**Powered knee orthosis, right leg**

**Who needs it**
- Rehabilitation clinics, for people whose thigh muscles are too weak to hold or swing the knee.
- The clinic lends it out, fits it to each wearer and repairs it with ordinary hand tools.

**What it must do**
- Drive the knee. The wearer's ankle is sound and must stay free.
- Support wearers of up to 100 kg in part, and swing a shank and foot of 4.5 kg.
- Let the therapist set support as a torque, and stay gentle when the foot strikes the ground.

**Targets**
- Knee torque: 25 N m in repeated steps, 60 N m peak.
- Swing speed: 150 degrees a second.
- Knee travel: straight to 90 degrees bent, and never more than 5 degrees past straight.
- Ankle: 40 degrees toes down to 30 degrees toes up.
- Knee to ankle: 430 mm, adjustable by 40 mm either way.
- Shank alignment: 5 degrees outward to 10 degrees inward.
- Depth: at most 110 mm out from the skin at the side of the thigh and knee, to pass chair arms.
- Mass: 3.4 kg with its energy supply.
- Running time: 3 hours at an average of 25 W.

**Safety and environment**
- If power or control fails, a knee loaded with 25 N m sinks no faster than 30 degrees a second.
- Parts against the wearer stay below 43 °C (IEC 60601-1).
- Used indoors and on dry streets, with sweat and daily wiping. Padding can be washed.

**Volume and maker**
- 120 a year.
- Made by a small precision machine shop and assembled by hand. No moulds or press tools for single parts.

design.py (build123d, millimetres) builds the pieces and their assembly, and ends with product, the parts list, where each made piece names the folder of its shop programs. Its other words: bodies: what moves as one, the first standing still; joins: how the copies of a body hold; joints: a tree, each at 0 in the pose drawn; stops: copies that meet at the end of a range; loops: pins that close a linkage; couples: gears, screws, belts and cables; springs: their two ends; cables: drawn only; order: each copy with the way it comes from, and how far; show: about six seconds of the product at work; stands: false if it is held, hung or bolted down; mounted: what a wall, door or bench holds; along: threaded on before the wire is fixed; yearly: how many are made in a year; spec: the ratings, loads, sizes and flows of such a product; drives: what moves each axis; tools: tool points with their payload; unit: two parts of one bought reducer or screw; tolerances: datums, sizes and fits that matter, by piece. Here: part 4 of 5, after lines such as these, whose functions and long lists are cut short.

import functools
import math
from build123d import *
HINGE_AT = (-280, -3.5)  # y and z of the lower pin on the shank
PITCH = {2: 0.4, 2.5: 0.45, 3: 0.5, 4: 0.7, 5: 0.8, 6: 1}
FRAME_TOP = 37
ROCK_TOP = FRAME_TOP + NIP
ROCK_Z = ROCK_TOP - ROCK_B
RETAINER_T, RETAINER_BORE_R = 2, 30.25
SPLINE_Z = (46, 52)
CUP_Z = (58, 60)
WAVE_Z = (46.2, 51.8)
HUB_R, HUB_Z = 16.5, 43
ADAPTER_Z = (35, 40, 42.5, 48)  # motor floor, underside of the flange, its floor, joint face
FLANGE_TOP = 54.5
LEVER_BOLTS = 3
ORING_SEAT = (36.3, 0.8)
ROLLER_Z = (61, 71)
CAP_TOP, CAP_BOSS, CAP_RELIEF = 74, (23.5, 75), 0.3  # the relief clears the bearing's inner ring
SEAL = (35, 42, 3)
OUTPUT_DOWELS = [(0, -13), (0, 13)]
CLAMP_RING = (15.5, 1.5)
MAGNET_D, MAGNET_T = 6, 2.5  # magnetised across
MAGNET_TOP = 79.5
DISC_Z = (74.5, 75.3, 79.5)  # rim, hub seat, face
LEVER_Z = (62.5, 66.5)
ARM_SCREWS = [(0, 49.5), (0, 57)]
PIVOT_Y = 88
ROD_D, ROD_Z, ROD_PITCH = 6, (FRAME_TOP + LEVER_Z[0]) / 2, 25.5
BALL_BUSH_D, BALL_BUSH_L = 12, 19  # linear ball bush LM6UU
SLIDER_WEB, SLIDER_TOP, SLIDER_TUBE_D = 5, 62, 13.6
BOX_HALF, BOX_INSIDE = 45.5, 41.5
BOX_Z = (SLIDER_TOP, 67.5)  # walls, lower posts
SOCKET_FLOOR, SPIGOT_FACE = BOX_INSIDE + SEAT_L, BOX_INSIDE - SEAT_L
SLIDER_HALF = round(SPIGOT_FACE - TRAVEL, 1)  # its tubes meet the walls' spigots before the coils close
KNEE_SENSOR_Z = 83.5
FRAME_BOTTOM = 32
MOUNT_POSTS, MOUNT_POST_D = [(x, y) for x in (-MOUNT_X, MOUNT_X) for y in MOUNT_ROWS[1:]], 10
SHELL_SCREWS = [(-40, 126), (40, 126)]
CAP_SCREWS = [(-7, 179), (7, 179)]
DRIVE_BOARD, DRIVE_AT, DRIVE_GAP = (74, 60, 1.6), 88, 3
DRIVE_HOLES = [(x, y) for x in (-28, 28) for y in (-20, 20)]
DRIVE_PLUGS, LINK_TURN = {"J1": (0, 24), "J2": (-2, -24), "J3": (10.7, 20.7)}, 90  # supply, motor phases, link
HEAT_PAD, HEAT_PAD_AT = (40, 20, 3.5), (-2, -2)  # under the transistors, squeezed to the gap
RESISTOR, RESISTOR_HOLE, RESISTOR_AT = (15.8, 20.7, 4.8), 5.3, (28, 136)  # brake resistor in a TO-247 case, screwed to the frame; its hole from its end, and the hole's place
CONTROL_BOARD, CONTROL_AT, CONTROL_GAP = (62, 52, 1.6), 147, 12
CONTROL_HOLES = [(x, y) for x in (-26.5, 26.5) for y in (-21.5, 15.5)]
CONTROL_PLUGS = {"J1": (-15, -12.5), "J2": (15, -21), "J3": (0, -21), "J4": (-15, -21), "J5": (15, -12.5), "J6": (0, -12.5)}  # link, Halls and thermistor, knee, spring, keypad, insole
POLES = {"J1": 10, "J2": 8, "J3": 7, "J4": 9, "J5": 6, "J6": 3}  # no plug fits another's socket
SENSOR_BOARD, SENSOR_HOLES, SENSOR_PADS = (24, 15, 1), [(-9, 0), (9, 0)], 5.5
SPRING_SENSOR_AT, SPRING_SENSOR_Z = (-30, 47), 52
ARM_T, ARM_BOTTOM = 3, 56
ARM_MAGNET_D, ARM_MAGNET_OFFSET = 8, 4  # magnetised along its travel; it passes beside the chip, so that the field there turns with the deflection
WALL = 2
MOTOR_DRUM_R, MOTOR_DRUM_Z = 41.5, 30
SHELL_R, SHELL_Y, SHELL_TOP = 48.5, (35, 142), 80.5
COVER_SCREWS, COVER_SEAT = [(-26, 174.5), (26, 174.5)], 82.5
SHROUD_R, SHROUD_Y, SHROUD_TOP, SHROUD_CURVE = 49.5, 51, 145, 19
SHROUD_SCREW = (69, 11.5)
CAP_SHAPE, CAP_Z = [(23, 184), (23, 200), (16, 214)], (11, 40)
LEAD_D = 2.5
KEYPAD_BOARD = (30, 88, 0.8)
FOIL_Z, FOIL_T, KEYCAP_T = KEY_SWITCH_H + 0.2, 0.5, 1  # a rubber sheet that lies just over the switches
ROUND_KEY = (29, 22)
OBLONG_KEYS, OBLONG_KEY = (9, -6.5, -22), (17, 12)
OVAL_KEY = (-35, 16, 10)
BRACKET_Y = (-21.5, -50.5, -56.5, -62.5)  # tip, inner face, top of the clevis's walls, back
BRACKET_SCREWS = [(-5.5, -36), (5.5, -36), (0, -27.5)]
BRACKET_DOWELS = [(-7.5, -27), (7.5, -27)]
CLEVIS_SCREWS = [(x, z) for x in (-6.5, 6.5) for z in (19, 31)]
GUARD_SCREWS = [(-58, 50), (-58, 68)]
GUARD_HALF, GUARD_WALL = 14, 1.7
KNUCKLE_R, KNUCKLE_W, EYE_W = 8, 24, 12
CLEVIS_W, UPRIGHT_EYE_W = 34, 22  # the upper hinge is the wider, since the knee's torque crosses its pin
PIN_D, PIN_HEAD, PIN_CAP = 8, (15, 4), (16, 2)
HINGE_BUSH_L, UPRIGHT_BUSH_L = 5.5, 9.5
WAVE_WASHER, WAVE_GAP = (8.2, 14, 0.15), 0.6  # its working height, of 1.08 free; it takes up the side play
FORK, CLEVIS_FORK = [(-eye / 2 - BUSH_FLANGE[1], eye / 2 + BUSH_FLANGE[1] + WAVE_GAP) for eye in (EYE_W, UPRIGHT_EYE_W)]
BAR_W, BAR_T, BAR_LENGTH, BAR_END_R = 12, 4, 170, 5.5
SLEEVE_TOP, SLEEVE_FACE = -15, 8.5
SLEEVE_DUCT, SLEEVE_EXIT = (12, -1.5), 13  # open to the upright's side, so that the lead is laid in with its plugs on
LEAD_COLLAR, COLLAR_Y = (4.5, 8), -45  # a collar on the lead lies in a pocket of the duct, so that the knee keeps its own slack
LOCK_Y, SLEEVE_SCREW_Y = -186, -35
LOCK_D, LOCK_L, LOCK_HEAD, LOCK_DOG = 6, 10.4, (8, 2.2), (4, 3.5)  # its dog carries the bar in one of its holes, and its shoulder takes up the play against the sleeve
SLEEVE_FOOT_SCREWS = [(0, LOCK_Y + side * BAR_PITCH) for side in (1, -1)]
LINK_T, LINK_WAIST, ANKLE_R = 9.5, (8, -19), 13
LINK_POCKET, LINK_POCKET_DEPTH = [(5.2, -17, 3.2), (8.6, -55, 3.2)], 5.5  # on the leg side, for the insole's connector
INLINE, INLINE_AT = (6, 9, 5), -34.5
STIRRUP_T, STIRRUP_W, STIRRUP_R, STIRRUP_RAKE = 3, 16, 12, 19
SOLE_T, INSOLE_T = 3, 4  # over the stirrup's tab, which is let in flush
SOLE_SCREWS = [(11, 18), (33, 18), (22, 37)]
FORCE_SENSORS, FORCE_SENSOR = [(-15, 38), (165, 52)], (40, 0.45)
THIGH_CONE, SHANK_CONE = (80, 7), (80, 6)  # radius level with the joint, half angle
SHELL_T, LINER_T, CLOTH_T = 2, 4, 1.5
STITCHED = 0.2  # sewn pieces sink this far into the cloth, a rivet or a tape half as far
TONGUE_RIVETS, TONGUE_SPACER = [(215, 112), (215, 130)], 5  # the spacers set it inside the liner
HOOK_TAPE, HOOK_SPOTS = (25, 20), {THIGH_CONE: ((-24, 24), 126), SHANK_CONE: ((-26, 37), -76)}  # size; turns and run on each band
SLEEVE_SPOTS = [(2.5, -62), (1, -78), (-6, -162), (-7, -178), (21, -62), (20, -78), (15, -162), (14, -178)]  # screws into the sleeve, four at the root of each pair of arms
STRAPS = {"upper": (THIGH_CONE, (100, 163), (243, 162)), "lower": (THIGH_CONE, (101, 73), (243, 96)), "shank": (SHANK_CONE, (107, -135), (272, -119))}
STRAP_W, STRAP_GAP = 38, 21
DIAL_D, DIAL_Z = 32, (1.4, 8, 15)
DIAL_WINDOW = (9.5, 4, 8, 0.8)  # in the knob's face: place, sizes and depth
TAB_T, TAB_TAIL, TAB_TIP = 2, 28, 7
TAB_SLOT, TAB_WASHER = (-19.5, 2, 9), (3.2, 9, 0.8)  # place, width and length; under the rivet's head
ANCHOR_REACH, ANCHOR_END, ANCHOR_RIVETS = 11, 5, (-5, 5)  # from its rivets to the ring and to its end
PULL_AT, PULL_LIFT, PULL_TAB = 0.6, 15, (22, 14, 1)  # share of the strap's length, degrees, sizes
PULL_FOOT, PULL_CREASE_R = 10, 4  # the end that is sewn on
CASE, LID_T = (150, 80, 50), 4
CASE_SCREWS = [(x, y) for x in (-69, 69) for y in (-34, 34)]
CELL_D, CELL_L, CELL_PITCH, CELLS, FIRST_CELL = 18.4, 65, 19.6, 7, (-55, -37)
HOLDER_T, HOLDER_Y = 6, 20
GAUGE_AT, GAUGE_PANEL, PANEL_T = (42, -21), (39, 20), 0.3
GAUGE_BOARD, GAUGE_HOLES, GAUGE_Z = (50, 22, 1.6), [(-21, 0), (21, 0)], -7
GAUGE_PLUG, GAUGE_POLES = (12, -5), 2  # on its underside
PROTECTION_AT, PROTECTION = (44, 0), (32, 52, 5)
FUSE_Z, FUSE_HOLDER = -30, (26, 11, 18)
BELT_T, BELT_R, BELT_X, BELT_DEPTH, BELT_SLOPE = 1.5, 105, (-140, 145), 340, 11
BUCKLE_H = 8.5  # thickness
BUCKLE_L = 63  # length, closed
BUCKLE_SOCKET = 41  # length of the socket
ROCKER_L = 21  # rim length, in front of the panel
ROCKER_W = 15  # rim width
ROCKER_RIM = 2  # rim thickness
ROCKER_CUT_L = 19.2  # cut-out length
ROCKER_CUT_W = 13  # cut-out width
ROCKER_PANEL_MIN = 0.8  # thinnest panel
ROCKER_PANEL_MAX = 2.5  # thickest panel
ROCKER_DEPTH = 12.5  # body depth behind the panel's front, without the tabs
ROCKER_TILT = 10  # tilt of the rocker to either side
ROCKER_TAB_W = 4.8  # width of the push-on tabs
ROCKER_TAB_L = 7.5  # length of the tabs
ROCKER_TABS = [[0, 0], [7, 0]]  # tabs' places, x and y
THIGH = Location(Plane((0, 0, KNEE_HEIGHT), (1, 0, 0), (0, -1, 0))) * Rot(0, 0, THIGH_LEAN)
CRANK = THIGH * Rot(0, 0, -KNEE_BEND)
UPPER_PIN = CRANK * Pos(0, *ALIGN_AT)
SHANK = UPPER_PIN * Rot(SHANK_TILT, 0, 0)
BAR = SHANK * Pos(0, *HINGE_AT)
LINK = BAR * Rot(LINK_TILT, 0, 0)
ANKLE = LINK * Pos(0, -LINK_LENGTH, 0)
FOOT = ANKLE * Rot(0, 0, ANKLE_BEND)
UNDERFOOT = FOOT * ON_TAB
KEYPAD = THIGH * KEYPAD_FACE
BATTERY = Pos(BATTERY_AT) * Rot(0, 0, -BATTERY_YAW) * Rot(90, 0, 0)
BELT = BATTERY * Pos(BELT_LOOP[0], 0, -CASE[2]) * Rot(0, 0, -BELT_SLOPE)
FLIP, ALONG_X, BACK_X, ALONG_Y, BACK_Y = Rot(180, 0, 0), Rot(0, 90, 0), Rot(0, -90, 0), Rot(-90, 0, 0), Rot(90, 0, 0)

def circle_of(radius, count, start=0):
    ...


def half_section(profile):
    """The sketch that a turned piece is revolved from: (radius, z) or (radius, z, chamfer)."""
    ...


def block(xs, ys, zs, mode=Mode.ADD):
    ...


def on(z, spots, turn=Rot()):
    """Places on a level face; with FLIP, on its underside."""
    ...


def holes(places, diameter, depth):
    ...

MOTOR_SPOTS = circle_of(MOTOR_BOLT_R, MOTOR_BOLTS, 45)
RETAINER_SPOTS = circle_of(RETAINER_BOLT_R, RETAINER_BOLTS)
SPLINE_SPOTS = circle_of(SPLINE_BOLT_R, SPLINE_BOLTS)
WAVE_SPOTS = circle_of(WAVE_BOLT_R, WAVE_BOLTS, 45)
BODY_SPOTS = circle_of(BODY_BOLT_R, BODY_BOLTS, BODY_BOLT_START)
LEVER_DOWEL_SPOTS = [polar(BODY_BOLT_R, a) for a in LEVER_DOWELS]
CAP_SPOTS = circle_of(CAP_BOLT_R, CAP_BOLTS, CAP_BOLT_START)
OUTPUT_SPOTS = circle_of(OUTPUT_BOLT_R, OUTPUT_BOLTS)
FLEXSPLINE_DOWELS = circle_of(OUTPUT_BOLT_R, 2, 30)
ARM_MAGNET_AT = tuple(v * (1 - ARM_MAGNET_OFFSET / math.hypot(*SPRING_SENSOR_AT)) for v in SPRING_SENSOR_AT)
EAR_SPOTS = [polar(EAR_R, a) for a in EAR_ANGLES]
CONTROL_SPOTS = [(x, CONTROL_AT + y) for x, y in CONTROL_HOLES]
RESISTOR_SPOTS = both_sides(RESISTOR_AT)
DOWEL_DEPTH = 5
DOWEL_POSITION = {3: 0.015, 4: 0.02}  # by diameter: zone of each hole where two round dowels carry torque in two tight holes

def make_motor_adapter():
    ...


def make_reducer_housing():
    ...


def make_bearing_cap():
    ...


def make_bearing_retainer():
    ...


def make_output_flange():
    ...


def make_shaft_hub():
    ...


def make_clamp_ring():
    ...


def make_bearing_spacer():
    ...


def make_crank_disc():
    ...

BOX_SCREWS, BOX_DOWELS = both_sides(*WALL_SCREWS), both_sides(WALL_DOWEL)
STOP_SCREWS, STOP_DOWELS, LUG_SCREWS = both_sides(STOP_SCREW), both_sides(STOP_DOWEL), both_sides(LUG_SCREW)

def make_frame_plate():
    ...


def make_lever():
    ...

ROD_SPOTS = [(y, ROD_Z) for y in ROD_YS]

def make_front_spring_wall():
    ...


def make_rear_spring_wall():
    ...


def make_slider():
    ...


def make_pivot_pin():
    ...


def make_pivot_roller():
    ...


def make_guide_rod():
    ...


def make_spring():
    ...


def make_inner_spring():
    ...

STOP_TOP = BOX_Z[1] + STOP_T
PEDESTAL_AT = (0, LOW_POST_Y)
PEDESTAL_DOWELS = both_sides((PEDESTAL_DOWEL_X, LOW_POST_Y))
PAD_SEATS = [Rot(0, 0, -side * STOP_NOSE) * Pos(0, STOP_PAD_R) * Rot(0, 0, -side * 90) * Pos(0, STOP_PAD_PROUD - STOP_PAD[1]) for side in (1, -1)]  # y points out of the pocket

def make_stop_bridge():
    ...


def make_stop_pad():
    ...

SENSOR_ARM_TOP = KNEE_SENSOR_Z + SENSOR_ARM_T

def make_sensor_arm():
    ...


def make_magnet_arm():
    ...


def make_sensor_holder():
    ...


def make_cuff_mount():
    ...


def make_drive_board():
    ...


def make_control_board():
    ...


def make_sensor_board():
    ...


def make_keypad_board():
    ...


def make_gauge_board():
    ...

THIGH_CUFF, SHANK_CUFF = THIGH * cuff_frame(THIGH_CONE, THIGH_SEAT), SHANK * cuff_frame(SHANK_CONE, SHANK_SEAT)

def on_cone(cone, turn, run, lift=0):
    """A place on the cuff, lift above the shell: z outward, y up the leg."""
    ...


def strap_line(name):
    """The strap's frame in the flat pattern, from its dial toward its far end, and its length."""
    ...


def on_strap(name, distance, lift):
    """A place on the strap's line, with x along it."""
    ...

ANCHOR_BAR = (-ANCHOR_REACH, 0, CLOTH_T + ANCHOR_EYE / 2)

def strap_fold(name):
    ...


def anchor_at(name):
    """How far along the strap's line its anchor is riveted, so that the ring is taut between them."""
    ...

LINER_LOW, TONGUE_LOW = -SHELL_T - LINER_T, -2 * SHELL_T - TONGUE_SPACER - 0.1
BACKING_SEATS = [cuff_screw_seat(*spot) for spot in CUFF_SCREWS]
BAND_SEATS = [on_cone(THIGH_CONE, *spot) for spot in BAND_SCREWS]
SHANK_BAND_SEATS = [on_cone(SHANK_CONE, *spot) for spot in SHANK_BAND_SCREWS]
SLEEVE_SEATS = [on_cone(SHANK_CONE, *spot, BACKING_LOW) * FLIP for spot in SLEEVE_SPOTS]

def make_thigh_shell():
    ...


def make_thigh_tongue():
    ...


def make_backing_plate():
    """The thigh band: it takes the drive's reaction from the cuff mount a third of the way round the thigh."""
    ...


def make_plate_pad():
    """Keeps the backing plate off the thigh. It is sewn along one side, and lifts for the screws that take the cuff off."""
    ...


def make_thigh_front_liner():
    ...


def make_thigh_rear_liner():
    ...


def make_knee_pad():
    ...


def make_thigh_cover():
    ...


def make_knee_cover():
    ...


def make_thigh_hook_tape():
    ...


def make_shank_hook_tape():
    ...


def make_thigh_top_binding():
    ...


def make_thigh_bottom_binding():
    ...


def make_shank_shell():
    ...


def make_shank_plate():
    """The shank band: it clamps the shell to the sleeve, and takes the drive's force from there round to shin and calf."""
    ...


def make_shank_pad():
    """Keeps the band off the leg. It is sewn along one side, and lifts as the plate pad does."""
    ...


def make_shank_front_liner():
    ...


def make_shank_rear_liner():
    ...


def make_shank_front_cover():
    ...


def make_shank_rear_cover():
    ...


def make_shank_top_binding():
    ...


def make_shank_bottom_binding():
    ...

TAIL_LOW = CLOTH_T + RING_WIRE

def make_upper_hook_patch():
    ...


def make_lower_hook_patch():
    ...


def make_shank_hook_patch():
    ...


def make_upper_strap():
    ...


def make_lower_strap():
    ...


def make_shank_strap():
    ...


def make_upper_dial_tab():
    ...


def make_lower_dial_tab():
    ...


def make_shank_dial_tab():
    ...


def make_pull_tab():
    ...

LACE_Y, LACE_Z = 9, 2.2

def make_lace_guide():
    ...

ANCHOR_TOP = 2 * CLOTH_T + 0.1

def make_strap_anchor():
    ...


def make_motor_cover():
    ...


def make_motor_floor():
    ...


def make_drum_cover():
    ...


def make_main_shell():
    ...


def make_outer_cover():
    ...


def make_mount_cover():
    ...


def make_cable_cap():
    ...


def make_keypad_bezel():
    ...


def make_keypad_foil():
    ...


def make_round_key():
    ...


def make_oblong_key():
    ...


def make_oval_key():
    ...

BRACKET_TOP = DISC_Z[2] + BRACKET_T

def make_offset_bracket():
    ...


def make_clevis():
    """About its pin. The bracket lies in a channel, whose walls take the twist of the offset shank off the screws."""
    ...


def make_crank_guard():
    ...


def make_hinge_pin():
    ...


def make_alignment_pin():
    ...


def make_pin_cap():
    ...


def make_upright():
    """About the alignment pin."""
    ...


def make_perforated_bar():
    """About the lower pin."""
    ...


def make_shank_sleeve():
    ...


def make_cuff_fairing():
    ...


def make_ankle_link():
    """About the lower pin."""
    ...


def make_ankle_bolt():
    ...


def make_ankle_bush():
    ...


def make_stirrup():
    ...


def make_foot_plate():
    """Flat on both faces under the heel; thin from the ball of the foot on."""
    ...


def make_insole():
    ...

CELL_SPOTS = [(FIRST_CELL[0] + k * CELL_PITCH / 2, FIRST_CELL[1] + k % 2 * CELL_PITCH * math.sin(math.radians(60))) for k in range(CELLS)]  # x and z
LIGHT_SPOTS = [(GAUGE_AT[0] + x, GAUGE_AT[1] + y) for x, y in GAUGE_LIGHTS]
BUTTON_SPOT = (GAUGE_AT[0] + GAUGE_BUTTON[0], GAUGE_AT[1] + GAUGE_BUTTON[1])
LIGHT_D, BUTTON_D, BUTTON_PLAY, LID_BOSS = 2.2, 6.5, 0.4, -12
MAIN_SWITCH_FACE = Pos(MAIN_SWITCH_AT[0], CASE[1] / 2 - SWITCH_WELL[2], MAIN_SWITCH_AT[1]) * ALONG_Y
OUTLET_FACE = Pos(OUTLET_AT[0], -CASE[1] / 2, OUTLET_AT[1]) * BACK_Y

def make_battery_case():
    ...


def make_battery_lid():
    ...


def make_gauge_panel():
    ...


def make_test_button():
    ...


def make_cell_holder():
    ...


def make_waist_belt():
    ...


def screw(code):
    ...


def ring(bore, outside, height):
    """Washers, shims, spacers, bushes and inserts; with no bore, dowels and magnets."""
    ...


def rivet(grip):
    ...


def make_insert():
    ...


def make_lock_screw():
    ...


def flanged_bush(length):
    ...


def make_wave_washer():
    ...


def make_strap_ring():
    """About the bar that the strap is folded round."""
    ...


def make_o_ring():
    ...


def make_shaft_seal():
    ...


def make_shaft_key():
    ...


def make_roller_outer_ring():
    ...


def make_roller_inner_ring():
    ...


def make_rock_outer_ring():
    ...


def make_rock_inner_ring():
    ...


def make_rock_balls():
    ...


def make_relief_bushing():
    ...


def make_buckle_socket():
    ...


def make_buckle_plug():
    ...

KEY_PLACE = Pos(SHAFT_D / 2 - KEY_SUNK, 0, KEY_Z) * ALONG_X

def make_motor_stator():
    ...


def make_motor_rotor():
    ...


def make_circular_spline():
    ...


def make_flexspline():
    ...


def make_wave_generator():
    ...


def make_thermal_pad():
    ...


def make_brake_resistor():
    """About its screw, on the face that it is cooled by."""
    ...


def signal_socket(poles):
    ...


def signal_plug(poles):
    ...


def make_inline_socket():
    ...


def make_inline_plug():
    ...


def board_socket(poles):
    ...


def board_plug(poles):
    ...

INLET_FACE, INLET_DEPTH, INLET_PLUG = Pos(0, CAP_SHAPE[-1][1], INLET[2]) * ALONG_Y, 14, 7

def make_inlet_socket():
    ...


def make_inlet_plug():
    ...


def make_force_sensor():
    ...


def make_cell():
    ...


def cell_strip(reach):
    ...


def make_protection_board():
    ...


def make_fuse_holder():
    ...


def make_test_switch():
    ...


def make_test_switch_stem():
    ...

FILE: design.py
def make_rocker_housing():
    with BuildPart() as housing:
        with Locations((0, 0, ROCKER_RIM / 2)):
            Box(ROCKER_L, ROCKER_W, ROCKER_RIM)
        fillet(housing.edges().filter_by(Axis.Z), 1)
        chamfer(housing.faces().sort_by(Axis.Z)[-1].edges(), 0.5)
        with Locations((0, 0, -ROCKER_DEPTH / 2)):
            Box(ROCKER_CUT_L - 0.3, ROCKER_CUT_W - 0.3, ROCKER_DEPTH)
        with BuildSketch(Plane.XZ):  # snap wedges at both ends; their slopes take every panel thickness
            end = ROCKER_CUT_L / 2 - 0.2
            Polygon((end, -ROCKER_PANEL_MIN), (end + 0.75, -ROCKER_PANEL_MAX - 0.4), (end, -ROCKER_DEPTH * 0.65), align=None)
            mirror(about=Plane.YZ)
        extrude(amount=ROCKER_CUT_W * 0.22, both=True)
        with Locations((0, 0, -2.5 - ROCKER_L / 10)):  # well for the rocker
            Box(ROCKER_CUT_L - 2.3, ROCKER_CUT_W - 1.7, ROCKER_L, align=(Align.CENTER, Align.CENTER, Align.MIN), mode=Mode.SUBTRACT)
        with Locations(Location((0, 0, ROCKER_RIM / 2), (90, 0, 0))):
            Cylinder(0.65, ROCKER_CUT_W - 0.8, mode=Mode.SUBTRACT)  # the rocker's pivots snap in here
        with Locations(*[(x, y, -ROCKER_DEPTH - ROCKER_TAB_L / 2) for x, y in ROCKER_TABS]):
            Box(0.8, ROCKER_TAB_W, ROCKER_TAB_L)
        with Locations(*[Location((x, y, -ROCKER_DEPTH - ROCKER_TAB_L * 0.6), (0, 90, 0)) for x, y in ROCKER_TABS]):
            Cylinder(ROCKER_TAB_W / 7, 2, mode=Mode.SUBTRACT)
    return housing.part


def make_rocker_rocker():
    r, slope = ROCKER_CUT_L / 2 - 1.3, math.tan(math.radians(ROCKER_TILT))
    top = ROCKER_RIM / 2 + 0.3  # height of the V's bottom above the pivot
    with BuildPart() as level:
        with BuildSketch(Plane.XZ):
            Circle(r)
            Polygon((0, top), (r, top + r * slope), (r, -2), (-r, -2), (-r, top + r * slope), align=None, mode=Mode.INTERSECT)
        extrude(amount=ROCKER_CUT_W / 2 - 1, both=True)
        with Locations(Location((0, 0, 0), (90, 0, 0))):
            Cylinder(0.6, ROCKER_CUT_W - 0.9)
        with BuildSketch(Plane(Location((0.55 * r, 0, top + 0.55 * r * slope), (0, -ROCKER_TILT, 0)))):
            Rectangle(r * 0.4, 0.6)  # I: on
        extrude(amount=-0.2, mode=Mode.SUBTRACT)
        with BuildSketch(Plane(Location((-0.55 * r, 0, top + 0.55 * r * slope), (0, ROCKER_TILT, 0)))):
            Circle(r * 0.2)  # O: off
            Circle(r * 0.2 - 0.5, mode=Mode.SUBTRACT)
        extrude(amount=-0.2, mode=Mode.SUBTRACT)
    with BuildPart() as rocker:
        with Locations(Location((0, 0, ROCKER_RIM / 2), (0, -ROCKER_TILT, 0))):
            add(level.part)
    return rocker.part


def make_dial_housing():
    with BuildPart() as housing:
        revolve(half_section([(0, 0), (DIAL_D / 2, 0), (DIAL_D / 2, DIAL_Z[0]), (14.5, DIAL_Z[0] + 1), (14.5, DIAL_Z[1]), (4, DIAL_Z[1]), (4, DIAL_Z[1] + 3), (0, DIAL_Z[1] + 3)]), Axis.Z)
        block((0, DIAL_D / 2), (-LACE_Y - 2, LACE_Y + 2), (0, DIAL_Z[0] + 2.5))  # lace ports
    return housing.part


def make_dial_knob():
    low, high = DIAL_Z[1] + 0.05, DIAL_Z[2]
    with BuildPart() as knob:
        revolve(half_section([(4.04, low), (15, low), (15, high - 1, 1.2), (10.5, high), (9.5, high - 0.6), (8.5, high), (5.5, high), (4.5, high + 0.6), (0, high + 0.6), (0, low + 3), (4.04, low + 3)]), Axis.Z)
        holes(on(high, circle_of(15.5, 18)), 2.4, high - low)
        with BuildSketch(Plane.XY.offset(high)):
            with Locations((DIAL_WINDOW[0], 0)):
                RectangleRounded(*DIAL_WINDOW[1:3], 1)
        extrude(amount=-DIAL_WINDOW[3], mode=Mode.SUBTRACT)
    return knob.part


# ---------------------------------------------------------------- places

def level(z, spots, turn=Rot(), frame=THIGH):
    return [frame * place for place in on(z, spots, turn)]


DRIVE = THIGH * Pos(0, DRIVE_AT, FRAME_BOTTOM - DRIVE_GAP) * Rot(0, 180, 0)
CONTROL = THIGH * Pos(0, CONTROL_AT, FRAME_TOP + CONTROL_GAP)
KNEE_SENSOR = THIGH * Pos(0, 0, KNEE_SENSOR_Z) * Rot(0, 180, 0)
SPRING_SENSOR = THIGH * Pos(*SPRING_SENSOR_AT, SPRING_SENSOR_Z)
GAUGE = BATTERY * Pos(*GAUGE_AT, GAUGE_Z - GAUGE_BOARD[2])
GAUGE_PORT = GAUGE * Pos(*GAUGE_PLUG) * Rot(0, 180, 0)
FUSE = BATTERY * Pos(CASE[0] / 2 - WALL, 0, FUSE_Z) * Rot(0, 0, -90)
MAIN_SWITCH = BATTERY * MAIN_SWITCH_FACE
SUPPLY_PORT = DRIVE * Pos(*DRIVE_PLUGS["J1"], DRIVE_BOARD[2])
PHASE_PORT = DRIVE * Pos(*DRIVE_PLUGS["J2"], DRIVE_BOARD[2]) * Rot(0, 0, 180)
RESISTOR_PLACES = level(FRAME_BOTTOM, RESISTOR_SPOTS, Rot(0, 180, 0))
SIGNAL_PORTS = [DRIVE * Pos(*DRIVE_PLUGS["J3"], DRIVE_BOARD[2]) * Rot(0, 0, LINK_TURN), *level(CONTROL_BOARD[2], CONTROL_PLUGS.values(), frame=CONTROL)]
ON_ROD = [THIGH * Pos(0, *spot) * turn for spot in ROD_SPOTS for turn in (ALONG_X, BACK_X)]  # z to the front and to the rear
SPRING_SEATS = [place * Pos(0, 0, -SOCKET_FLOOR) for place in ON_ROD]
SHROUD_SIDES = [THIGH * Pos(0, *SHROUD_SCREW) * turn for turn in (ALONG_X, BACK_X)]
EYES = [frame * ALONG_X for frame in (UPPER_PIN, BAR)]
PINS, PIN_HALVES = [EYES[0] * FLIP, EYES[1]], (CLEVIS_W / 2, KNUCKLE_W / 2)
WAVE_PLACES = [*[eye * Pos(0, 0, fork[1] - WAVE_GAP) for eye, fork in zip(EYES, (CLEVIS_FORK, FORK))], ANKLE * FLIP * Pos(0, 0, STIRRUP_T / 2)]
INLINE_PLACE = LINK * Pos(0, INLINE_AT, LINK_POCKET_DEPTH - LINK_T / 2)
CUFFS = {"upper": THIGH_CUFF, "lower": THIGH_CUFF, "shank": SHANK_CUFF}
DIALS = [CUFFS[name] * on_strap(name, 0, TAB_T - STITCHED) for name in STRAPS]
LACE_GUIDES = [CUFFS[name] * on_strap(name, STRAP_GAP + 4, CLOTH_T - STITCHED) for name in STRAPS]
ANCHORS = [CUFFS[name] * on_strap(name, anchor_at(name), 0) for name in STRAPS]
FOLDS = [CUFFS[name] * strap_fold(name) for name in STRAPS]
RINGS = [fold * Rot(0, -math.degrees(math.atan2(bar.Z, bar.X)), 0) for fold, anchor in zip(FOLDS, ANCHORS) for bar in [(fold.inverse() * anchor * Pos(ANCHOR_BAR)).position]]
ANCHOR_RIVET_PLACES = [anchor * Pos(0, y, ANCHOR_TOP - 1.5 * STITCHED) for anchor in ANCHORS for y in ANCHOR_RIVETS]
TAB_RIVETS = [CUFFS[name] * on_strap(name, -TAB_TAIL, TAB_T - STITCHED / 2) for name in STRAPS]
PULL_TABS = [CUFFS[name] * on_strap(name, PULL_AT * strap_line(name)[1] + PULL_FOOT / 2, TAIL_LOW - STITCHED) * Rot(0, 0, 180) * Pos(PULL_FOOT / 2, 0) for name in STRAPS]
TONGUE_PLACES = [THIGH_CUFF * on_cone(THIGH_CONE, *spot) for spot in TONGUE_RIVETS]
SLEEVE_PLACES = [SHANK_CUFF * on_cone(SHANK_CONE, *spot) for spot in SLEEVE_SPOTS]
COLLAR_PLACE = SHANK * Pos(SLEEVE_DUCT[0], COLLAR_Y - LEAD_COLLAR[1] / 2, SLEEVE_DUCT[1]) * ALONG_Y
CELL_PLACES = [BATTERY * Pos(x, 0, z) * (BACK_Y if k % 2 else ALONG_Y) * Pos(0, 0, -CELL_L / 2) for k, (x, z) in enumerate(CELL_SPOTS)]
STRIP_PLACES = [BATTERY * Pos(x, 0, z) * (BACK_Y if k % 2 else ALONG_Y) * Pos(0, 0, CELL_L / 2) * Rot(0, 0, -60) for k, (x, z) in enumerate(CELL_SPOTS[:-1])]
TAB_PLACES = [CELL_PLACES[0] * FLIP, CELL_PLACES[-1] * Pos(0, 0, CELL_L)]
BUCKLE_PLACE = BELT * Pos(BELT_X[1] - BELT_T / 2, 0, -BELT_DEPTH / 2) * ALONG_X * Pos(BUCKLE_SOCKET - BUCKLE_L / 2, 0, -BUCKLE_H / 2)

if __name__ == "__main__":
    assembly = Compound(children=[
        THIGH * make_frame_plate(),  # Frame plate-1
        THIGH * Pos(0, 0, ROCK_Z) * make_rock_outer_ring(),  # Thin bearing outer ring-1
        THIGH * Pos(0, 0, ROCK_Z) * make_rock_balls(),  # Thin bearing balls-1
        THIGH * Pos(0, 0, ROCK_Z) * make_rock_inner_ring(),  # Thin bearing inner ring-1
        THIGH * make_bearing_retainer(),  # Bearing retainer-1
        *[place * screw("ISO10642 M3x8") for place in level(ROCK_TOP + RETAINER_T, RETAINER_SPOTS)],  # Retainer screw
        THIGH * make_motor_adapter(),  # Motor adapter-1
        THIGH * make_motor_stator(),  # Motor stator-1
        THIGH * make_motor_rotor(),  # Motor rotor-1
        *[place * screw("ISO4762 M4x10") for place in level(ADAPTER_Z[0], MOTOR_SPOTS)],  # Motor screw
        THIGH * KEY_PLACE * make_shaft_key(),  # Shaft key-1
        THIGH * make_shaft_hub(),  # Shaft hub-1
        THIGH * make_wave_generator(),  # Wave generator-1
        *[place * screw("ISO4762 M3x8") for place in level(HUB_Z, WAVE_SPOTS, FLIP)],  # Hub screw
        THIGH * Pos(0, 0, WAVE_Z[1]) * ring(3.2, 12, 1),  # Shaft washer-1
        THIGH * Pos(0, 0, WAVE_Z[1] + 1) * screw("ISO4762 M3x8"),  # Shaft screw-1
        THIGH * make_reducer_housing(),  # Reducer housing-1
        THIGH * make_circular_spline(),  # Circular spline-1
        *[place * screw("ISO4762 M3x12") for place in level(SPLINE_Z[0], SPLINE_SPOTS, FLIP)],  # Spline screw
        THIGH * Pos(0, 0, ADAPTER_Z[3] + ORING_SEAT[1] / 2) * make_o_ring(),  # O-ring-1
        *[place * screw("ISO4762 M3x12") for place in level(FLANGE_TOP, BODY_SPOTS[LEVER_BOLTS:])],  # Housing screw
        THIGH * Pos(0, 0, ROLLER_Z[0]) * make_roller_outer_ring(),  # Roller bearing outer ring-1

        CRANK * Pos(0, 0, ROLLER_Z[0]) * make_roller_inner_ring(),  # Roller bearing inner ring-1
        THIGH * make_bearing_cap(),  # Bearing cap-1
        *[place * screw("ISO10642 M3x10") for place in level(CAP_TOP, CAP_SPOTS)],  # Bearing cap screw
        THIGH * Pos(0, 0, CAP_BOSS[1] - SEAL[2]) * make_shaft_seal(),  # Shaft seal-1
        CRANK * make_output_flange(),  # Output flange-1
        CRANK * Pos(0, 0, CUP_Z[1]) * make_bearing_spacer(),  # Bearing spacer-1
        CRANK * make_flexspline(),  # Flexspline-1
        CRANK * Pos(0, 0, CUP_Z[0] - CLAMP_RING[1]) * make_clamp_ring(),  # Clamp ring-1
        *[place * screw("ISO4762 M4x12") for place in level(CUP_Z[0] - CLAMP_RING[1], OUTPUT_SPOTS, FLIP, CRANK)],  # Flexspline screw
        CRANK * Pos(0, 0, MAGNET_TOP - MAGNET_T) * ring(0, MAGNET_D, MAGNET_T),  # Knee magnet-1
        *[place * ring(0, 3, 8) for place in level(CUP_Z[0], FLEXSPLINE_DOWELS, frame=CRANK)],  # Flexspline dowel
        *[place * ring(0, 3, 8) for place in level(DISC_Z[1] - DOWEL_DEPTH + 0.5, OUTPUT_DOWELS, frame=CRANK)],  # Flange dowel
        CRANK * make_crank_disc(),  # Crank disc-1
        *[place * screw("ISO10642 M4x10") for place in level(DISC_Z[2], OUTPUT_SPOTS, frame=CRANK)],  # Disc screw

        THIGH * make_lever(),  # Lever-1
        *[place * ring(0, 3, 10) for place in level(LEVER_Z[1], LEVER_DOWEL_SPOTS, FLIP)],  # Lever dowel
        *[place * screw("ISO10642 M3x25") for place in level(LEVER_Z[1], BODY_SPOTS[:LEVER_BOLTS])],  # Lever screw
        THIGH * make_magnet_arm(),  # Magnet arm-1
        THIGH * Pos(*ARM_MAGNET_AT, ARM_BOTTOM) * ring(0, ARM_MAGNET_D, MAGNET_T),  # Arm magnet-1
        *[place * screw("ISO7380 M3x6") for place in level(LEVER_Z[0] - ARM_T, ARM_SCREWS, FLIP)],  # Arm screw
        THIGH * make_front_spring_wall(),  # Front spring wall-1
        THIGH * make_rear_spring_wall(),  # Rear spring wall-1
        *[place * ring(0, 3, 10) for place in level(FRAME_BOTTOM + 0.5, BOX_DOWELS)],  # Wall dowel
        *[place * screw("ISO10642 M4x12") for place in level(FRAME_BOTTOM, BOX_SCREWS, FLIP)],  # Wall screw
        *[place * make_guide_rod() for place in ON_ROD[::2]],  # Guide rod
        *[place * Pos(0, 0, BOX_HALF) * screw("ISO10642 M3x20") for place in ON_ROD],  # Rod screw
        THIGH * make_slider(),  # Slider-1
        *[place * Pos(0, 0, SLIDER_HALF - 0.5 - BALL_BUSH_L) * ring(ROD_D + 0.04, BALL_BUSH_D - 0.02, BALL_BUSH_L) for place in ON_ROD],  # Slider bush
        THIGH * Pos(0, PIVOT_Y, SLIDER_TOP) * make_pivot_pin(),  # Pivot pin-1
        THIGH * Pos(0, PIVOT_Y, SLIDER_TOP) * make_pivot_roller(),  # Pivot roller-1
        *[place * make_spring() for place in SPRING_SEATS],  # Series spring
        *[place * make_inner_spring() for place in SPRING_SEATS],  # Inner spring
        THIGH * make_stop_bridge(),  # Stop bridge-1
        *[THIGH * Pos(0, 0, BOX_Z[1]) * seat * make_stop_pad() for seat in PAD_SEATS],  # Stop pad
        *[place * ring(0, 3, 10) for place in level(BOX_Z[1] - DOWEL_DEPTH, STOP_DOWELS)],  # Bridge dowel
        *[place * screw("ISO10642 M4x14") for place in level(STOP_TOP, STOP_SCREWS)],  # Bridge screw
        THIGH * make_sensor_arm(),  # Sensor arm-1
        *[place * ring(0, 3, 8) for place in level(KNEE_SENSOR_Z - DOWEL_DEPTH, PEDESTAL_DOWELS)],  # Pedestal dowel
        THIGH * Pos(*PEDESTAL_AT, SENSOR_ARM_TOP) * screw("ISO10642 M4x10"),  # Pedestal screw-1

        THIGH * make_sensor_holder(),  # Sensor holder-1
        *[place * make_sensor_board() for place in (SPRING_SENSOR, KNEE_SENSOR)],  # Sensor board
        *[place * screw("ISO4762 M2x20") for place in level(SENSOR_BOARD[2], SENSOR_HOLES, frame=SPRING_SENSOR)],  # Spring sensor screw
        *[place * screw("ISO4762 M2x4") for place in level(SENSOR_BOARD[2], SENSOR_HOLES, frame=KNEE_SENSOR)],  # Knee sensor screw
        DRIVE * make_drive_board(),  # Drive board-1
        DRIVE * Pos(*HEAT_PAD_AT) * make_thermal_pad(),  # Thermal pad-1
        *[place * ring(3.2, 6, DRIVE_GAP) for place in level(-DRIVE_GAP, DRIVE_HOLES, frame=DRIVE)],  # Short spacer
        *[place * screw("ISO4762 M3x10") for place in level(DRIVE_BOARD[2], DRIVE_HOLES, frame=DRIVE)],  # Drive board screw
        *[place * make_brake_resistor() for place in RESISTOR_PLACES],  # Brake resistor
        *[place * Pos(0, 0, RESISTOR[2]) * screw("ISO7380 M3x10") for place in RESISTOR_PLACES],  # Resistor screw
        SUPPLY_PORT * board_socket(2),  # Supply socket-1
        SUPPLY_PORT * board_plug(2),  # Supply plug-1
        PHASE_PORT * board_socket(3),  # Phase socket-1
        PHASE_PORT * board_plug(3),  # Phase plug-1
        CONTROL * make_control_board(),  # Control board-1
        *[place * ring(3.2, 6, CONTROL_GAP) for place in level(FRAME_TOP, CONTROL_SPOTS)],  # Long spacer
        *[place * screw("ISO4762 M3x18") for place in level(CONTROL_BOARD[2], CONTROL_HOLES, frame=CONTROL)],  # Control board screw
        *[place * signal_socket(POLES["J1"]) for place in SIGNAL_PORTS[:2]],  # Signal socket
        *[place * signal_plug(POLES["J1"]) for place in SIGNAL_PORTS[:2]],  # Signal plug
        SIGNAL_PORTS[2] * signal_socket(POLES["J2"]),  # Hall socket-1
        SIGNAL_PORTS[2] * signal_plug(POLES["J2"]),  # Hall plug-1
        SIGNAL_PORTS[3] * signal_socket(POLES["J3"]),  # Angle socket-1
        SIGNAL_PORTS[3] * signal_plug(POLES["J3"]),  # Angle plug-1
        SIGNAL_PORTS[4] * signal_socket(POLES["J4"]),  # Deflection socket-1
        SIGNAL_PORTS[4] * signal_plug(POLES["J4"]),  # Deflection plug-1
        SIGNAL_PORTS[5] * signal_socket(POLES["J5"]),  # Keypad socket-1
        SIGNAL_PORTS[5] * signal_plug(POLES["J5"]),  # Keypad plug-1
        SIGNAL_PORTS[6] * signal_socket(POLES["J6"]),  # Insole socket-1
        SIGNAL_PORTS[6] * signal_plug(POLES["J6"]),  # Insole plug-1

        THIGH * make_motor_cover(),  # Motor cover-1
        THIGH * make_motor_floor(),  # Motor floor-1
        *[place * Pos(0, 0, MOTOR_DRUM_R) * make_insert() for place in SHROUD_SIDES],  # Motor cover insert
        *[place * screw("ISO7380 M2.5x6") for place in level(MOTOR_DRUM_Z, EAR_SPOTS, FLIP)],  # Motor cover screw
        THIGH * make_drum_cover(),  # Drum cover-1
        THIGH * make_main_shell(),  # Main shell-1
        *[place * make_insert() for place in level(SHELL_TOP, COVER_SCREWS)],  # Shell insert
        *[place * screw("ISO7380 M3x10") for place in level(BOX_Z[1] + 2 * WALL, LUG_SCREWS)],  # Lug screw
        *[place * screw("ISO7380 M3x8") for place in level(CAP_Z[1], SHELL_SCREWS + CAP_SCREWS)],  # Shell screw
        THIGH * make_outer_cover(),  # Outer cover-1
        *[place * screw("ISO7380 M3x6") for place in level(COVER_SEAT, COVER_SCREWS)],  # Cover screw
        THIGH * make_mount_cover(),  # Mount cover-1
        *[place * Pos(0, 0, SHROUD_R) * screw("ISO10642 M3x12") for place in SHROUD_SIDES],  # Mount cover screw
        THIGH * make_cable_cap(),  # Cable cap-1
        THIGH * INLET_FACE * make_inlet_socket(),  # Power socket-1
        THIGH * INLET_FACE * make_inlet_plug(),  # Power plug-1
        KEYPAD * Pos(0, 0, -KEYPAD_BOARD[2]) * make_keypad_board(),  # Keypad board-1
        KEYPAD * make_keypad_bezel(),  # Keypad bezel-1
        KEYPAD * Pos(0, 0, FOIL_Z) * make_keypad_foil(),  # Keypad foil-1
        KEYPAD * Pos(0, ROUND_KEY[0], FOIL_Z + FOIL_T) * make_round_key(),  # Round key-1
        *[KEYPAD * Pos(0, y, FOIL_Z + FOIL_T) * make_oblong_key() for y in OBLONG_KEYS],  # Oblong key
        KEYPAD * Pos(0, OVAL_KEY[0], FOIL_Z + FOIL_T) * make_oval_key(),  # Oval key-1

        THIGH * make_cuff_mount(),  # Cuff mount-1
        *[place * screw("ISO10642 M5x16") for place in level(FRAME_TOP, MOUNT_POSTS)],  # Mount screw
        *[THIGH_CUFF * place * screw("ISO10642 M4x12") for place in BACKING_SEATS],  # Cuff screw
        THIGH_CUFF * make_backing_plate(),  # Backing plate-1
        *[THIGH_CUFF * place * screw("ISO10642 M3x6") for place in BAND_SEATS],  # Band screw
        THIGH_CUFF * make_thigh_shell(),  # Thigh shell-1
        THIGH_CUFF * make_thigh_tongue(),  # Thigh tongue-1
        *[place * Pos(0, 0, -SHELL_T - 0.05) * FLIP * ring(3.2, 6, TONGUE_SPACER) for place in TONGUE_PLACES],  # Tongue spacer
        *[place * rivet(-TONGUE_LOW) for place in TONGUE_PLACES],  # Tongue rivet
        *[THIGH_CUFF * Rot(0, 0, turn) * make_thigh_hook_tape() for turn in HOOK_SPOTS[THIGH_CONE][0]],  # Thigh hook tape
        THIGH_CUFF * make_thigh_front_liner(),  # Thigh front liner-1
        THIGH_CUFF * make_thigh_rear_liner(),  # Thigh rear liner-1
        THIGH_CUFF * make_thigh_cover(),  # Thigh cover-1
        THIGH_CUFF * make_knee_pad(),  # Knee pad-1
        THIGH_CUFF * make_plate_pad(),  # Plate pad-1
        THIGH_CUFF * make_knee_cover(),  # Knee cover-1
        THIGH_CUFF * make_thigh_top_binding(),  # Thigh top binding-1
        THIGH_CUFF * make_thigh_bottom_binding(),  # Thigh bottom binding-1
        THIGH_CUFF * make_upper_dial_tab(),  # Upper dial tab-1
        THIGH_CUFF * make_lower_dial_tab(),  # Lower dial tab-1
        SHANK_CUFF * make_shank_dial_tab(),  # Shank dial tab-1
        *[place * ring(*TAB_WASHER) for place in TAB_RIVETS],  # Tab washer
        *[place * Pos(0, 0, TAB_WASHER[2]) * rivet(TAB_WASHER[2] + TAB_T + SHELL_T) for place in TAB_RIVETS],  # Tab rivet
        *[place * make_dial_housing() for place in DIALS],  # Dial housing
        *[place * make_dial_knob() for place in DIALS],  # Dial knob
        THIGH_CUFF * make_upper_strap(),  # Upper strap-1
        THIGH_CUFF * make_lower_strap(),  # Lower strap-1
        SHANK_CUFF * make_shank_strap(),  # Shank strap-1
        *[place * make_lace_guide() for place in LACE_GUIDES],  # Lace guide
        *[place * make_pull_tab() for place in PULL_TABS],  # Pull tab
        THIGH_CUFF * make_upper_hook_patch(),  # Upper hook patch-1
        THIGH_CUFF * make_lower_hook_patch(),  # Lower hook patch-1
        SHANK_CUFF * make_shank_hook_patch(),  # Shank hook patch-1
        *[place * make_strap_ring() for place in RINGS],  # Strap ring
        *[place * make_strap_anchor() for place in ANCHORS],  # Strap anchor
        *[place * rivet(2 * CLOTH_T + SHELL_T) for place in ANCHOR_RIVET_PLACES],  # Anchor rivet

        CRANK * make_offset_bracket(),  # Offset bracket-1
        *[place * ring(0, 4, 10) for place in level(DISC_Z[0] + 0.5, BRACKET_DOWELS, frame=CRANK)],  # Bracket dowel
        *[place * screw("ISO10642 M4x12") for place in level(BRACKET_TOP, BRACKET_SCREWS, frame=CRANK)],  # Bracket screw
        UPPER_PIN * make_clevis(),  # Clevis-1
        *[CRANK * Pos(x, BRACKET_Y[1], z) * ALONG_Y * screw("ISO10642 M4x18") for x, z in CLEVIS_SCREWS],  # Clevis screw
        CRANK * make_crank_guard(),  # Crank guard-1
        *[CRANK * Pos(-GUARD_HALF, y, z) * BACK_X * screw("ISO10642 M3x8") for y, z in GUARD_SCREWS],  # Guard screw
        PINS[0] * Pos(0, 0, -PIN_HALVES[0]) * make_alignment_pin(),  # Alignment pin-1
        PINS[1] * Pos(0, 0, -PIN_HALVES[1]) * make_hinge_pin(),  # Hinge pin-1
        *[place * Pos(0, 0, half) * make_pin_cap() for place, half in zip(PINS, PIN_HALVES)],  # Pin cap
        *[place * Pos(0, 0, half + PIN_CAP[1]) * screw("ISO10642 M3x8") for place, half in zip(PINS, PIN_HALVES)],  # Pin screw
        *[EYES[0] * turn * Pos(0, 0, UPRIGHT_EYE_W / 2) * flanged_bush(UPRIGHT_BUSH_L) for turn in (Rot(), FLIP)],  # Alignment bush
        *[EYES[1] * turn * Pos(0, 0, EYE_W / 2) * flanged_bush(HINGE_BUSH_L) for turn in (Rot(), FLIP)],  # Hinge bush
        *[place * make_wave_washer() for place in WAVE_PLACES],  # Wave washer
        SHANK * make_upright(),  # Upright-1
        SHANK * make_shank_sleeve(),  # Shank sleeve-1
        SHANK * Pos(0, SLEEVE_SCREW_Y, SLEEVE_FACE) * screw("ISO7380 M4x10"),  # Sleeve screw-1
        *[place * screw("ISO10642 M4x8") for place in level(SLEEVE_FACE, SLEEVE_FOOT_SCREWS, frame=SHANK)],  # Sleeve foot screw
        SHANK * Pos(0, LOCK_Y, HINGE_AT[1] + BAR_T / 2 + LOCK_L) * make_lock_screw(),  # Lock screw-1
        SHANK * make_cuff_fairing(),  # Cuff fairing-1
        COLLAR_PLACE * ring(LEAD_D, *LEAD_COLLAR),  # Lead collar-1
        *[place * Pos(0, 0, 0.05) * FLIP * make_insert() for place in SLEEVE_PLACES],  # Sleeve insert
        *[SHANK_CUFF * place * screw("ISO10642 M3x10") for place in SLEEVE_SEATS],  # Shank cuff screw
        *[SHANK_CUFF * place * screw("ISO10642 M3x6") for place in SHANK_BAND_SEATS],  # Shank band screw
        *[SHANK_CUFF * Rot(0, 0, turn) * make_shank_hook_tape() for turn in HOOK_SPOTS[SHANK_CONE][0]],  # Shank hook tape
        SHANK_CUFF * make_shank_plate(),  # Shank plate-1
        SHANK_CUFF * make_shank_pad(),  # Shank pad-1
        SHANK_CUFF * make_shank_shell(),  # Shank shell-1
        SHANK_CUFF * make_shank_front_liner(),  # Shank front liner-1
        SHANK_CUFF * make_shank_rear_liner(),  # Shank rear liner-1
        SHANK_CUFF * make_shank_front_cover(),  # Shank front cover-1
        SHANK_CUFF * make_shank_rear_cover(),  # Shank rear cover-1
        SHANK_CUFF * make_shank_top_binding(),  # Shank top binding-1
        SHANK_CUFF * make_shank_bottom_binding(),  # Shank bottom binding-1

        BAR * make_perforated_bar(),  # Perforated bar-1
        LINK * make_ankle_link(),  # Ankle link-1
        INLINE_PLACE * make_inline_socket(),  # Lead socket-1
        INLINE_PLACE * make_inline_plug(),  # Lead plug-1
        ANKLE * make_ankle_bolt(),  # Ankle bolt-1
        ANKLE * FLIP * Pos(0, 0, LINK_T / 2) * screw("ISO7380 M5x6"),  # Ankle screw-1
        ANKLE * Pos(0, 0, STIRRUP_T / 2) * ring(PIN_D, 14, 0.5),  # Ankle shim-1
        FOOT * make_ankle_bush(),  # Ankle bush-1
        FOOT * make_stirrup(),  # Stirrup-1
        UNDERFOOT * make_foot_plate(),  # Foot plate-1
        *[place * screw("ISO10642 M4x6") for place in level(SOLE_T, SOLE_SCREWS, frame=UNDERFOOT)],  # Sole screw
        *[place * make_force_sensor() for place in level(SOLE_T, FORCE_SENSORS, frame=UNDERFOOT)],  # Force sensor
        UNDERFOOT * Pos(0, 0, SOLE_T) * make_insole(),  # Insole-1

        BATTERY * make_battery_case(),  # Battery case-1
        BATTERY * make_battery_lid(),  # Battery lid-1
        *[place * make_insert() for place in level(LID_BOSS, CASE_SCREWS, FLIP, BATTERY)],  # Lid insert
        *[place * screw("ISO4762 M3x6") for place in level(LID_BOSS - WALL, CASE_SCREWS, FLIP, BATTERY)],  # Case screw
        *[BATTERY * Pos(0, y, 0) * BACK_Y * make_cell_holder() for y in (-HOLDER_Y, HOLDER_Y)],  # Cell holder

        *[place * make_cell() for place in CELL_PLACES],  # Cell
        *[place * cell_strip(CELL_PITCH) for place in STRIP_PLACES],  # Cell strip
        *[place * cell_strip(6) for place in TAB_PLACES],  # Cell tab
        BATTERY * Pos(*PROTECTION_AT, WALL - CASE[2]) * make_protection_board(),  # Protection board-1
        FUSE * make_fuse_holder(),  # Fuse holder-1
        MAIN_SWITCH * make_rocker_housing(),  # Main switch-1
        MAIN_SWITCH * make_rocker_rocker(),  # Main switch rocker-1
        BATTERY * OUTLET_FACE * make_relief_bushing(),  # Strain relief-1
        GAUGE * make_gauge_board(),  # Gauge board-1
        *[place * screw("TAPPING 2.2x6.5") for place in level(0, GAUGE_HOLES, FLIP, GAUGE)],  # Gauge screw
        GAUGE_PORT * signal_socket(GAUGE_POLES),  # Gauge socket-1
        GAUGE_PORT * signal_plug(GAUGE_POLES),  # Gauge plug-1
        BATTERY * Pos(*GAUGE_AT, -PANEL_T) * make_gauge_panel(),  # Gauge panel-1
        *[place * ring(0, LIGHT_D, 5.8) for place in level(0, LIGHT_SPOTS, FLIP, BATTERY)],  # Light pipe
        BATTERY * Pos(*BUTTON_SPOT, GAUGE_Z) * make_test_switch(),  # Test switch-1
        BATTERY * Pos(*BUTTON_SPOT, GAUGE_Z) * make_test_switch_stem(),  # Test switch stem-1
        BATTERY * Pos(*BUTTON_SPOT) * make_test_button(),  # Test button-1
        BELT * make_waist_belt(),  # Waist belt-1
        BUCKLE_PLACE * make_buckle_socket(),  # Buckle socket-1
        BUCKLE_PLACE * make_buckle_plug(),  # Buckle plug-1
    ])


# ---------------------------------------------------------------- the product

def at(frame, x=0, y=0, z=0):
    return [round(v, 3) for v in (frame * Pos(x, y, z)).position]


def way(frame, x=0, y=0, z=0):
    return [round(v, 6) for v in ((frame * Pos(x, y, z)).position - frame.position).normalized()]


def each(name, *numbers):
    """The copies of a piece: one number counts them, two give the first and the last."""
    first, last = numbers if len(numbers) == 2 else (1, numbers[0])
    return [f"{name}-{k}" for k in range(first, last + 1)]


def one(*names):
    return [f"{name}-1" for name in names]


def joined(copies, to, how):
    return [[copy, to, how] for copy in copies]


def made(material, finish, *names, **more):
    return {name: {"folder": name.lower().replace(" ", "_"), "material": material, "finish": finish, **more} for name in names}


def standard(code, *names, **more):
    return {name: {"bought": code, **more} for name in names}


def unit(sold_as, material, finish, **grams):
    return {name.replace("_", " "): {"bought": sold_as, "material": material, "finish": finish, "grams": mass} for name, mass in grams.items()}


def dowel_holes(diameter, spots, z):
    return [{"at": [x, y, z], "d": diameter, "position": DOWEL_POSITION[diameter]} for x, y in spots]


def tapped(thread, spots, top, bottom):
    return [{"male": False, "d": thread, "pitch": PITCH[thread], "from": [x, y, top], "to": [x, y, bottom]} for x, y in spots]


ALUMINIUM, STAINLESS, BLACK, SLATE, WHITE = "aluminium 7075-T6", "stainless steel 303", "#1c1c1f plastic", "#3f4157 fabric", "#dfe3ec plastic"
PORT_NAMES = ("Signal", "Hall", "Angle", "Deflection", "Keypad", "Insole")  # J1 to J6
PIECES = {
    **made(ALUMINIUM, "aluminium", "Frame plate", "Bearing retainer", "Motor adapter", "Reducer housing", "Bearing cap", "Output flange", "Front spring wall", "Rear spring wall", "Slider", "Stop bridge", "Sensor arm",
           "Cuff mount", "Offset bracket", "Upright"),
    **made(ALUMINIUM, "black anodised", "Crank disc", "Pin cap"),
    **made("aluminium 6061-T6", "brushed aluminium", "Keypad bezel"),
    **made("alloy steel 42CrMo4", "blackened steel", "Shaft hub", "Lever"),
    **made("bearing steel 100Cr6", "ground steel", "Pivot pin", "Pivot roller"),
    **made("hardened shaft steel", "ground steel", "Guide rod"),
    **made("stainless steel 420", "stainless steel", "Clevis", "Alignment pin", "Hinge pin", "Perforated bar"),
    **made(STAINLESS, "stainless steel", "Ankle link", "Ankle bolt"),
    **made("stainless steel 304", "stainless steel", "Stirrup", "Clamp ring"),
    **made("aluminium 6061-T6", "aluminium", "Backing plate", "Shank plate"),
    **made("aluminium 6061-T6", "black anodised", "Motor floor"),
    **made("phosphor bronze", "bronze", "Ankle bush"),
    **made("spring steel", "spring steel", "Series spring", "Inner spring", "Bearing spacer"),
    **made("rubber", "black rubber", "Stop pad"),  # polyurethane of 90 Shore A
    **made("PA12", BLACK, "Motor cover", "Drum cover", "Main shell", "Outer cover", "Mount cover", "Cable cap", "Crank guard", "Magnet arm", "Sensor holder", "Lace guide", "Battery case", "Battery lid", "Cell holder", "Foot plate"),
    **made("PA12", WHITE, "Shank sleeve", "Test button"),
    **made("PA12", "#3f4157 plastic", "Cuff fairing"),
    **made("PP", WHITE, "Thigh shell", "Thigh tongue", "Shank shell"),
    **made("rubber NBR", "#55565c plastic", "Keypad foil"),
    **made("PET", "#26272c plastic", "Gauge panel"),
    **made("PC", "white plastic", "Round key"),
    **made("PC", "#a9abb0 plastic", "Oblong key", "Oval key"),
    **made("foam", "#2c2d3a fabric", "Thigh front liner", "Thigh rear liner", "Knee pad", "Plate pad", "Shank front liner", "Shank rear liner", "Shank pad", "Insole"),
    **made("fabric", SLATE, "Thigh cover", "Knee cover", "Shank front cover", "Shank rear cover"),
    **made("fabric", "#141416 fabric", "Upper strap", "Lower strap", "Shank strap", "Upper hook patch", "Lower hook patch", "Shank hook patch", "Strap anchor"),
    **made("leather", "#141416 plastic", "Upper dial tab", "Lower dial tab", "Shank dial tab"),
    **made("fabric", "#b9d62c fabric", "Pull tab"),
    **made("fabric", "#272c42 fabric", "Waist belt"),
    **made("FR4", "green plastic", "Drive board", "Control board", "Sensor board", "Keypad board", "Gauge board"),

    **unit("flat brushless outrunner motor 70 x 28 with Hall sensors and a 10k thermistor in its winding, 24 V 150 W, 0.45 N m, 3000 rpm", "steel", "dark steel", Motor_stator=165, Motor_rotor=115),
    **unit("flat strain wave reducer set, size 20, 100:1, 34 N m, hub drilled and reamed to order", "alloy steel", "ground steel", Circular_spline=72, Flexspline=23, Wave_generator=45),
    **unit("crossed roller bearing 30 x 55 x 10, split outer ring, 8.36 kN", "bearing steel", "ground steel", Roller_bearing_outer_ring=70.7, Roller_bearing_inner_ring=49.3),
    **unit("thin section bearing 50.8 x 63.5 x 6.35, four-point, 4 kN", "bearing steel", "ground steel", Thin_bearing_outer_ring=17.9, Thin_bearing_inner_ring=16, Thin_bearing_balls=5),
    **unit("rotary shaft seal 35 x 42 x 3, nbr", "rubber NBR", "black rubber", Shaft_seal=2),
    **unit("linear ball bush 6 x 12 x 19, standard, 206 N", "bearing steel", "ground steel", Slider_bush=8),
    **unit("flanged composite bush 8 x 10 x 9.5, flange 15", "mild steel strip with sintered bronze and PTFE lining", "tin-plated steel", Alignment_bush=2.7),
    **unit("flanged composite bush 8 x 10 x 5.5, flange 15", "mild steel strip with sintered bronze and PTFE lining", "tin-plated steel", Hinge_bush=1.9),
    **unit("wave spring washer 8 x 14 x 0.15, for 8 mm shaft, 25 N", "spring steel", "bright steel", Wave_washer=0.119),
    **unit("shim ring 8 x 14 x 0.5, steel, DIN 988", "steel strip, cold rolled", "steel", Ankle_shim=0.4),
    **unit("parallel key DIN6885 A 2 x 2 x 8, steel C45", "steel C45", "bright steel", Shaft_key=0.24),
    **unit("hardened dowel pin 3 m6 x 8, steel, ISO 8734", "hardened steel, 60 HRC", "ground steel", Flexspline_dowel=0.44, Flange_dowel=0.44, Pedestal_dowel=0.44),
    **unit("hardened dowel pin 3 m6 x 10, steel, ISO 8734", "hardened steel, 60 HRC", "ground steel", Lever_dowel=0.55, Wall_dowel=0.55, Bridge_dowel=0.55),
    **unit("hardened dowel pin 4 m6 x 10, steel, ISO 8734", "hardened steel, 60 HRC", "ground steel", Bracket_dowel=0.99),
    **unit("small-head socket screw M6 x 14 with dog point 4 and locking patch, stainless", "stainless steel", "stainless steel", Lock_screw=3),
    **unit("large washer 3.2 x 12 x 1, steel", "mild steel", "zinc steel", Shaft_washer=0.8),
    **unit("large or penny washer ISO7093 M3, 9 x 0.8, blackened steel", "mild steel", "blackened steel", Tab_washer=0.35),
    **unit("welded rectangular ring for 38 mm webbing, 39 x 10 inside, wire 3, stainless", "stainless steel", "stainless steel", Strap_ring=5.9),
    **unit("round spacer M3 x 3, bore 3.2, outside 6, nylon", "pa6", "natural white nylon", Short_spacer=0.07),
    **unit("round spacer M3 x 5, bore 3.2, outside 6, nylon", "pa6", "natural white nylon", Tongue_spacer=0.12),
    **unit("round spacer M3 x 12, bore 3.2, outside 6, nylon", "pa6", "natural white nylon", Long_spacer=0.28),
    **unit("soft thermal pad 40 x 20 x 3.5, 3 W/mK", "silicone", "grey rubber", Thermal_pad=7),
    **unit("thick film power resistor TO-247, 3.3 ohm, 100 W on a heat sink, insulated back", "ceramic", "black plastic", Brake_resistor=3.5),
    **unit("XT30 board connector with its plug, 2 poles, 15 A, 30 A peak", "pa6", "yellow plastic", Supply_socket=1.3, Supply_plug=1),
    **unit("MR30 board connector with its plug, 3 poles, 15 A, 30 A peak", "pa6", "yellow plastic", Phase_socket=1.8, Phase_plug=1.4),
    **{piece: entry for name, poles in (*zip(PORT_NAMES, POLES.values()), ("Gauge", GAUGE_POLES))
       for piece, entry in unit(f"JST GH board connector with its plug, {poles} poles, 1 A", "pa6", "white plastic", **{f"{name}_socket": 0.2, f"{name}_plug": 0.1}).items()},
    **unit("keyed, latching wire-to-wire connector with its plug, 3 poles, 1 A", "pa6", "black plastic", Lead_socket=0.3, Lead_plug=0.3),
    **unit("locking snap-in panel connector with its plug, 2 poles, 60 V 20 A", "pa6", "black plastic", Power_socket=4, Power_plug=4),
    **unit("force sensing resistor 40 x 40, 5 V", "PET", "black plastic", Force_sensor=1),
    **unit("lacing dial 32 mm with ratchet and reel", "pa6", "black plastic", Dial_housing=7, Dial_knob=5),
    **{piece: entry for name, grams in {"Thigh_top": 2, "Thigh_bottom": 2.2, "Shank_top": 1.4, "Shank_bottom": 1.2}.items()
       for piece, entry in unit(f"fold-over binding tape, 20 wide, cut to length for the {name.lower().replace('_', ' ')} rim", "fabric", "#4e2433 fabric", **{f"{name}_binding": grams}).items()},
    **unit("self-adhesive hook tape 20 x 25", "fabric", "#141416 fabric", Thigh_hook_tape=0.2, Shank_hook_tape=0.2),
    **unit("adhesive-lined shrink sleeve, 2.5 x 4.5 x 8 as shrunk", "rubber", "black rubber", Lead_collar=0.1),
    **unit("nickel-plated steel strip 8 x 0.2 x 28", "mild steel S235", "nickel", Cell_strip=0.4),
    **unit("nickel-plated steel strip 8 x 0.2 x 14", "mild steel S235", "nickel", Cell_tab=0.2),
    **unit("lithium protection board 7S, 25.2 V 15 A, one port for load and charger, with balancer and thermistor", "FR4", "green plastic", Protection_board=14),
    **unit("mini blade fuse 32 V 10 A in its holder", "pa6", "black plastic", Fuse_holder=6),
    **unit("rectangular rocker switch 21 x 15, cut-out 19.2 x 13, 1-pole, 10 A", "pa66", "black plastic", Main_switch=3, Main_switch_rocker=1),
    **unit("strain relief bushing, hole 12 x 10.8, round cord 6.8", "pa6", "black plastic", Strain_relief=1.39),
    **unit("tactile switch 5.2 x 5.2 x 5, surface mount, 1.6 N, 32 V 50 mA", "pa6", "black plastic", Test_switch=0.1, Test_switch_stem=0.03),
    **unit("light pipe 2.2 x 5.8", "PC", "white plastic", Light_pipe=0.03),
    **unit("side-release buckle 38 mm, acetal, black", "pom", "black plastic", Buckle_socket=6.4, Buckle_plug=5.6),
    **unit("lithium-ion cell 18650 in its nickel-plated steel can, 3.6 V 3.5 Ah 10 A", "mild steel S235", "steel", Cell=47),
    **standard("MAGNET 6x2.5", "Knee magnet"),
    **standard("MAGNET 8x2.5", "Arm magnet"),
    **standard("ORING 70x1", "O-ring"),
    **standard("INSERT M3x4", "Motor cover insert", "Shell insert", "Sleeve insert", "Lid insert"),
    **standard("RIVET 3x9", "Tongue rivet", finish="blackened steel"),
    **standard("RIVET 3x4.8", "Tab rivet", finish="blackened steel"),
    **standard("RIVET 3x5", "Anchor rivet", finish="blackened steel"),
    **standard("ISO4762 M2x4", "Knee sensor screw"),
    **standard("TAPPING 2.2x6.5", "Gauge screw"),
    **standard("ISO4762 M2x20", "Spring sensor screw"),
    **standard("ISO4762 M3x6", "Case screw"),
    **standard("ISO4762 M3x8", "Hub screw", "Shaft screw"),
    **standard("ISO4762 M3x10", "Drive board screw"),
    **standard("ISO4762 M3x12", "Spline screw", "Housing screw"),
    **standard("ISO4762 M3x18", "Control board screw"),
    **standard("ISO4762 M4x10", "Motor screw"),
    **standard("ISO4762 M4x12", "Flexspline screw"),
    **standard("ISO7380 M2.5x6", "Motor cover screw", finish="blackened steel"),
    **standard("ISO7380 M3x6", "Arm screw", "Cover screw", finish="blackened steel"),
    **standard("ISO7380 M3x8", "Shell screw"),
    **standard("ISO7380 M3x10", "Lug screw", "Resistor screw"),
    **standard("ISO7380 M4x10", "Sleeve screw", finish="stainless steel"),
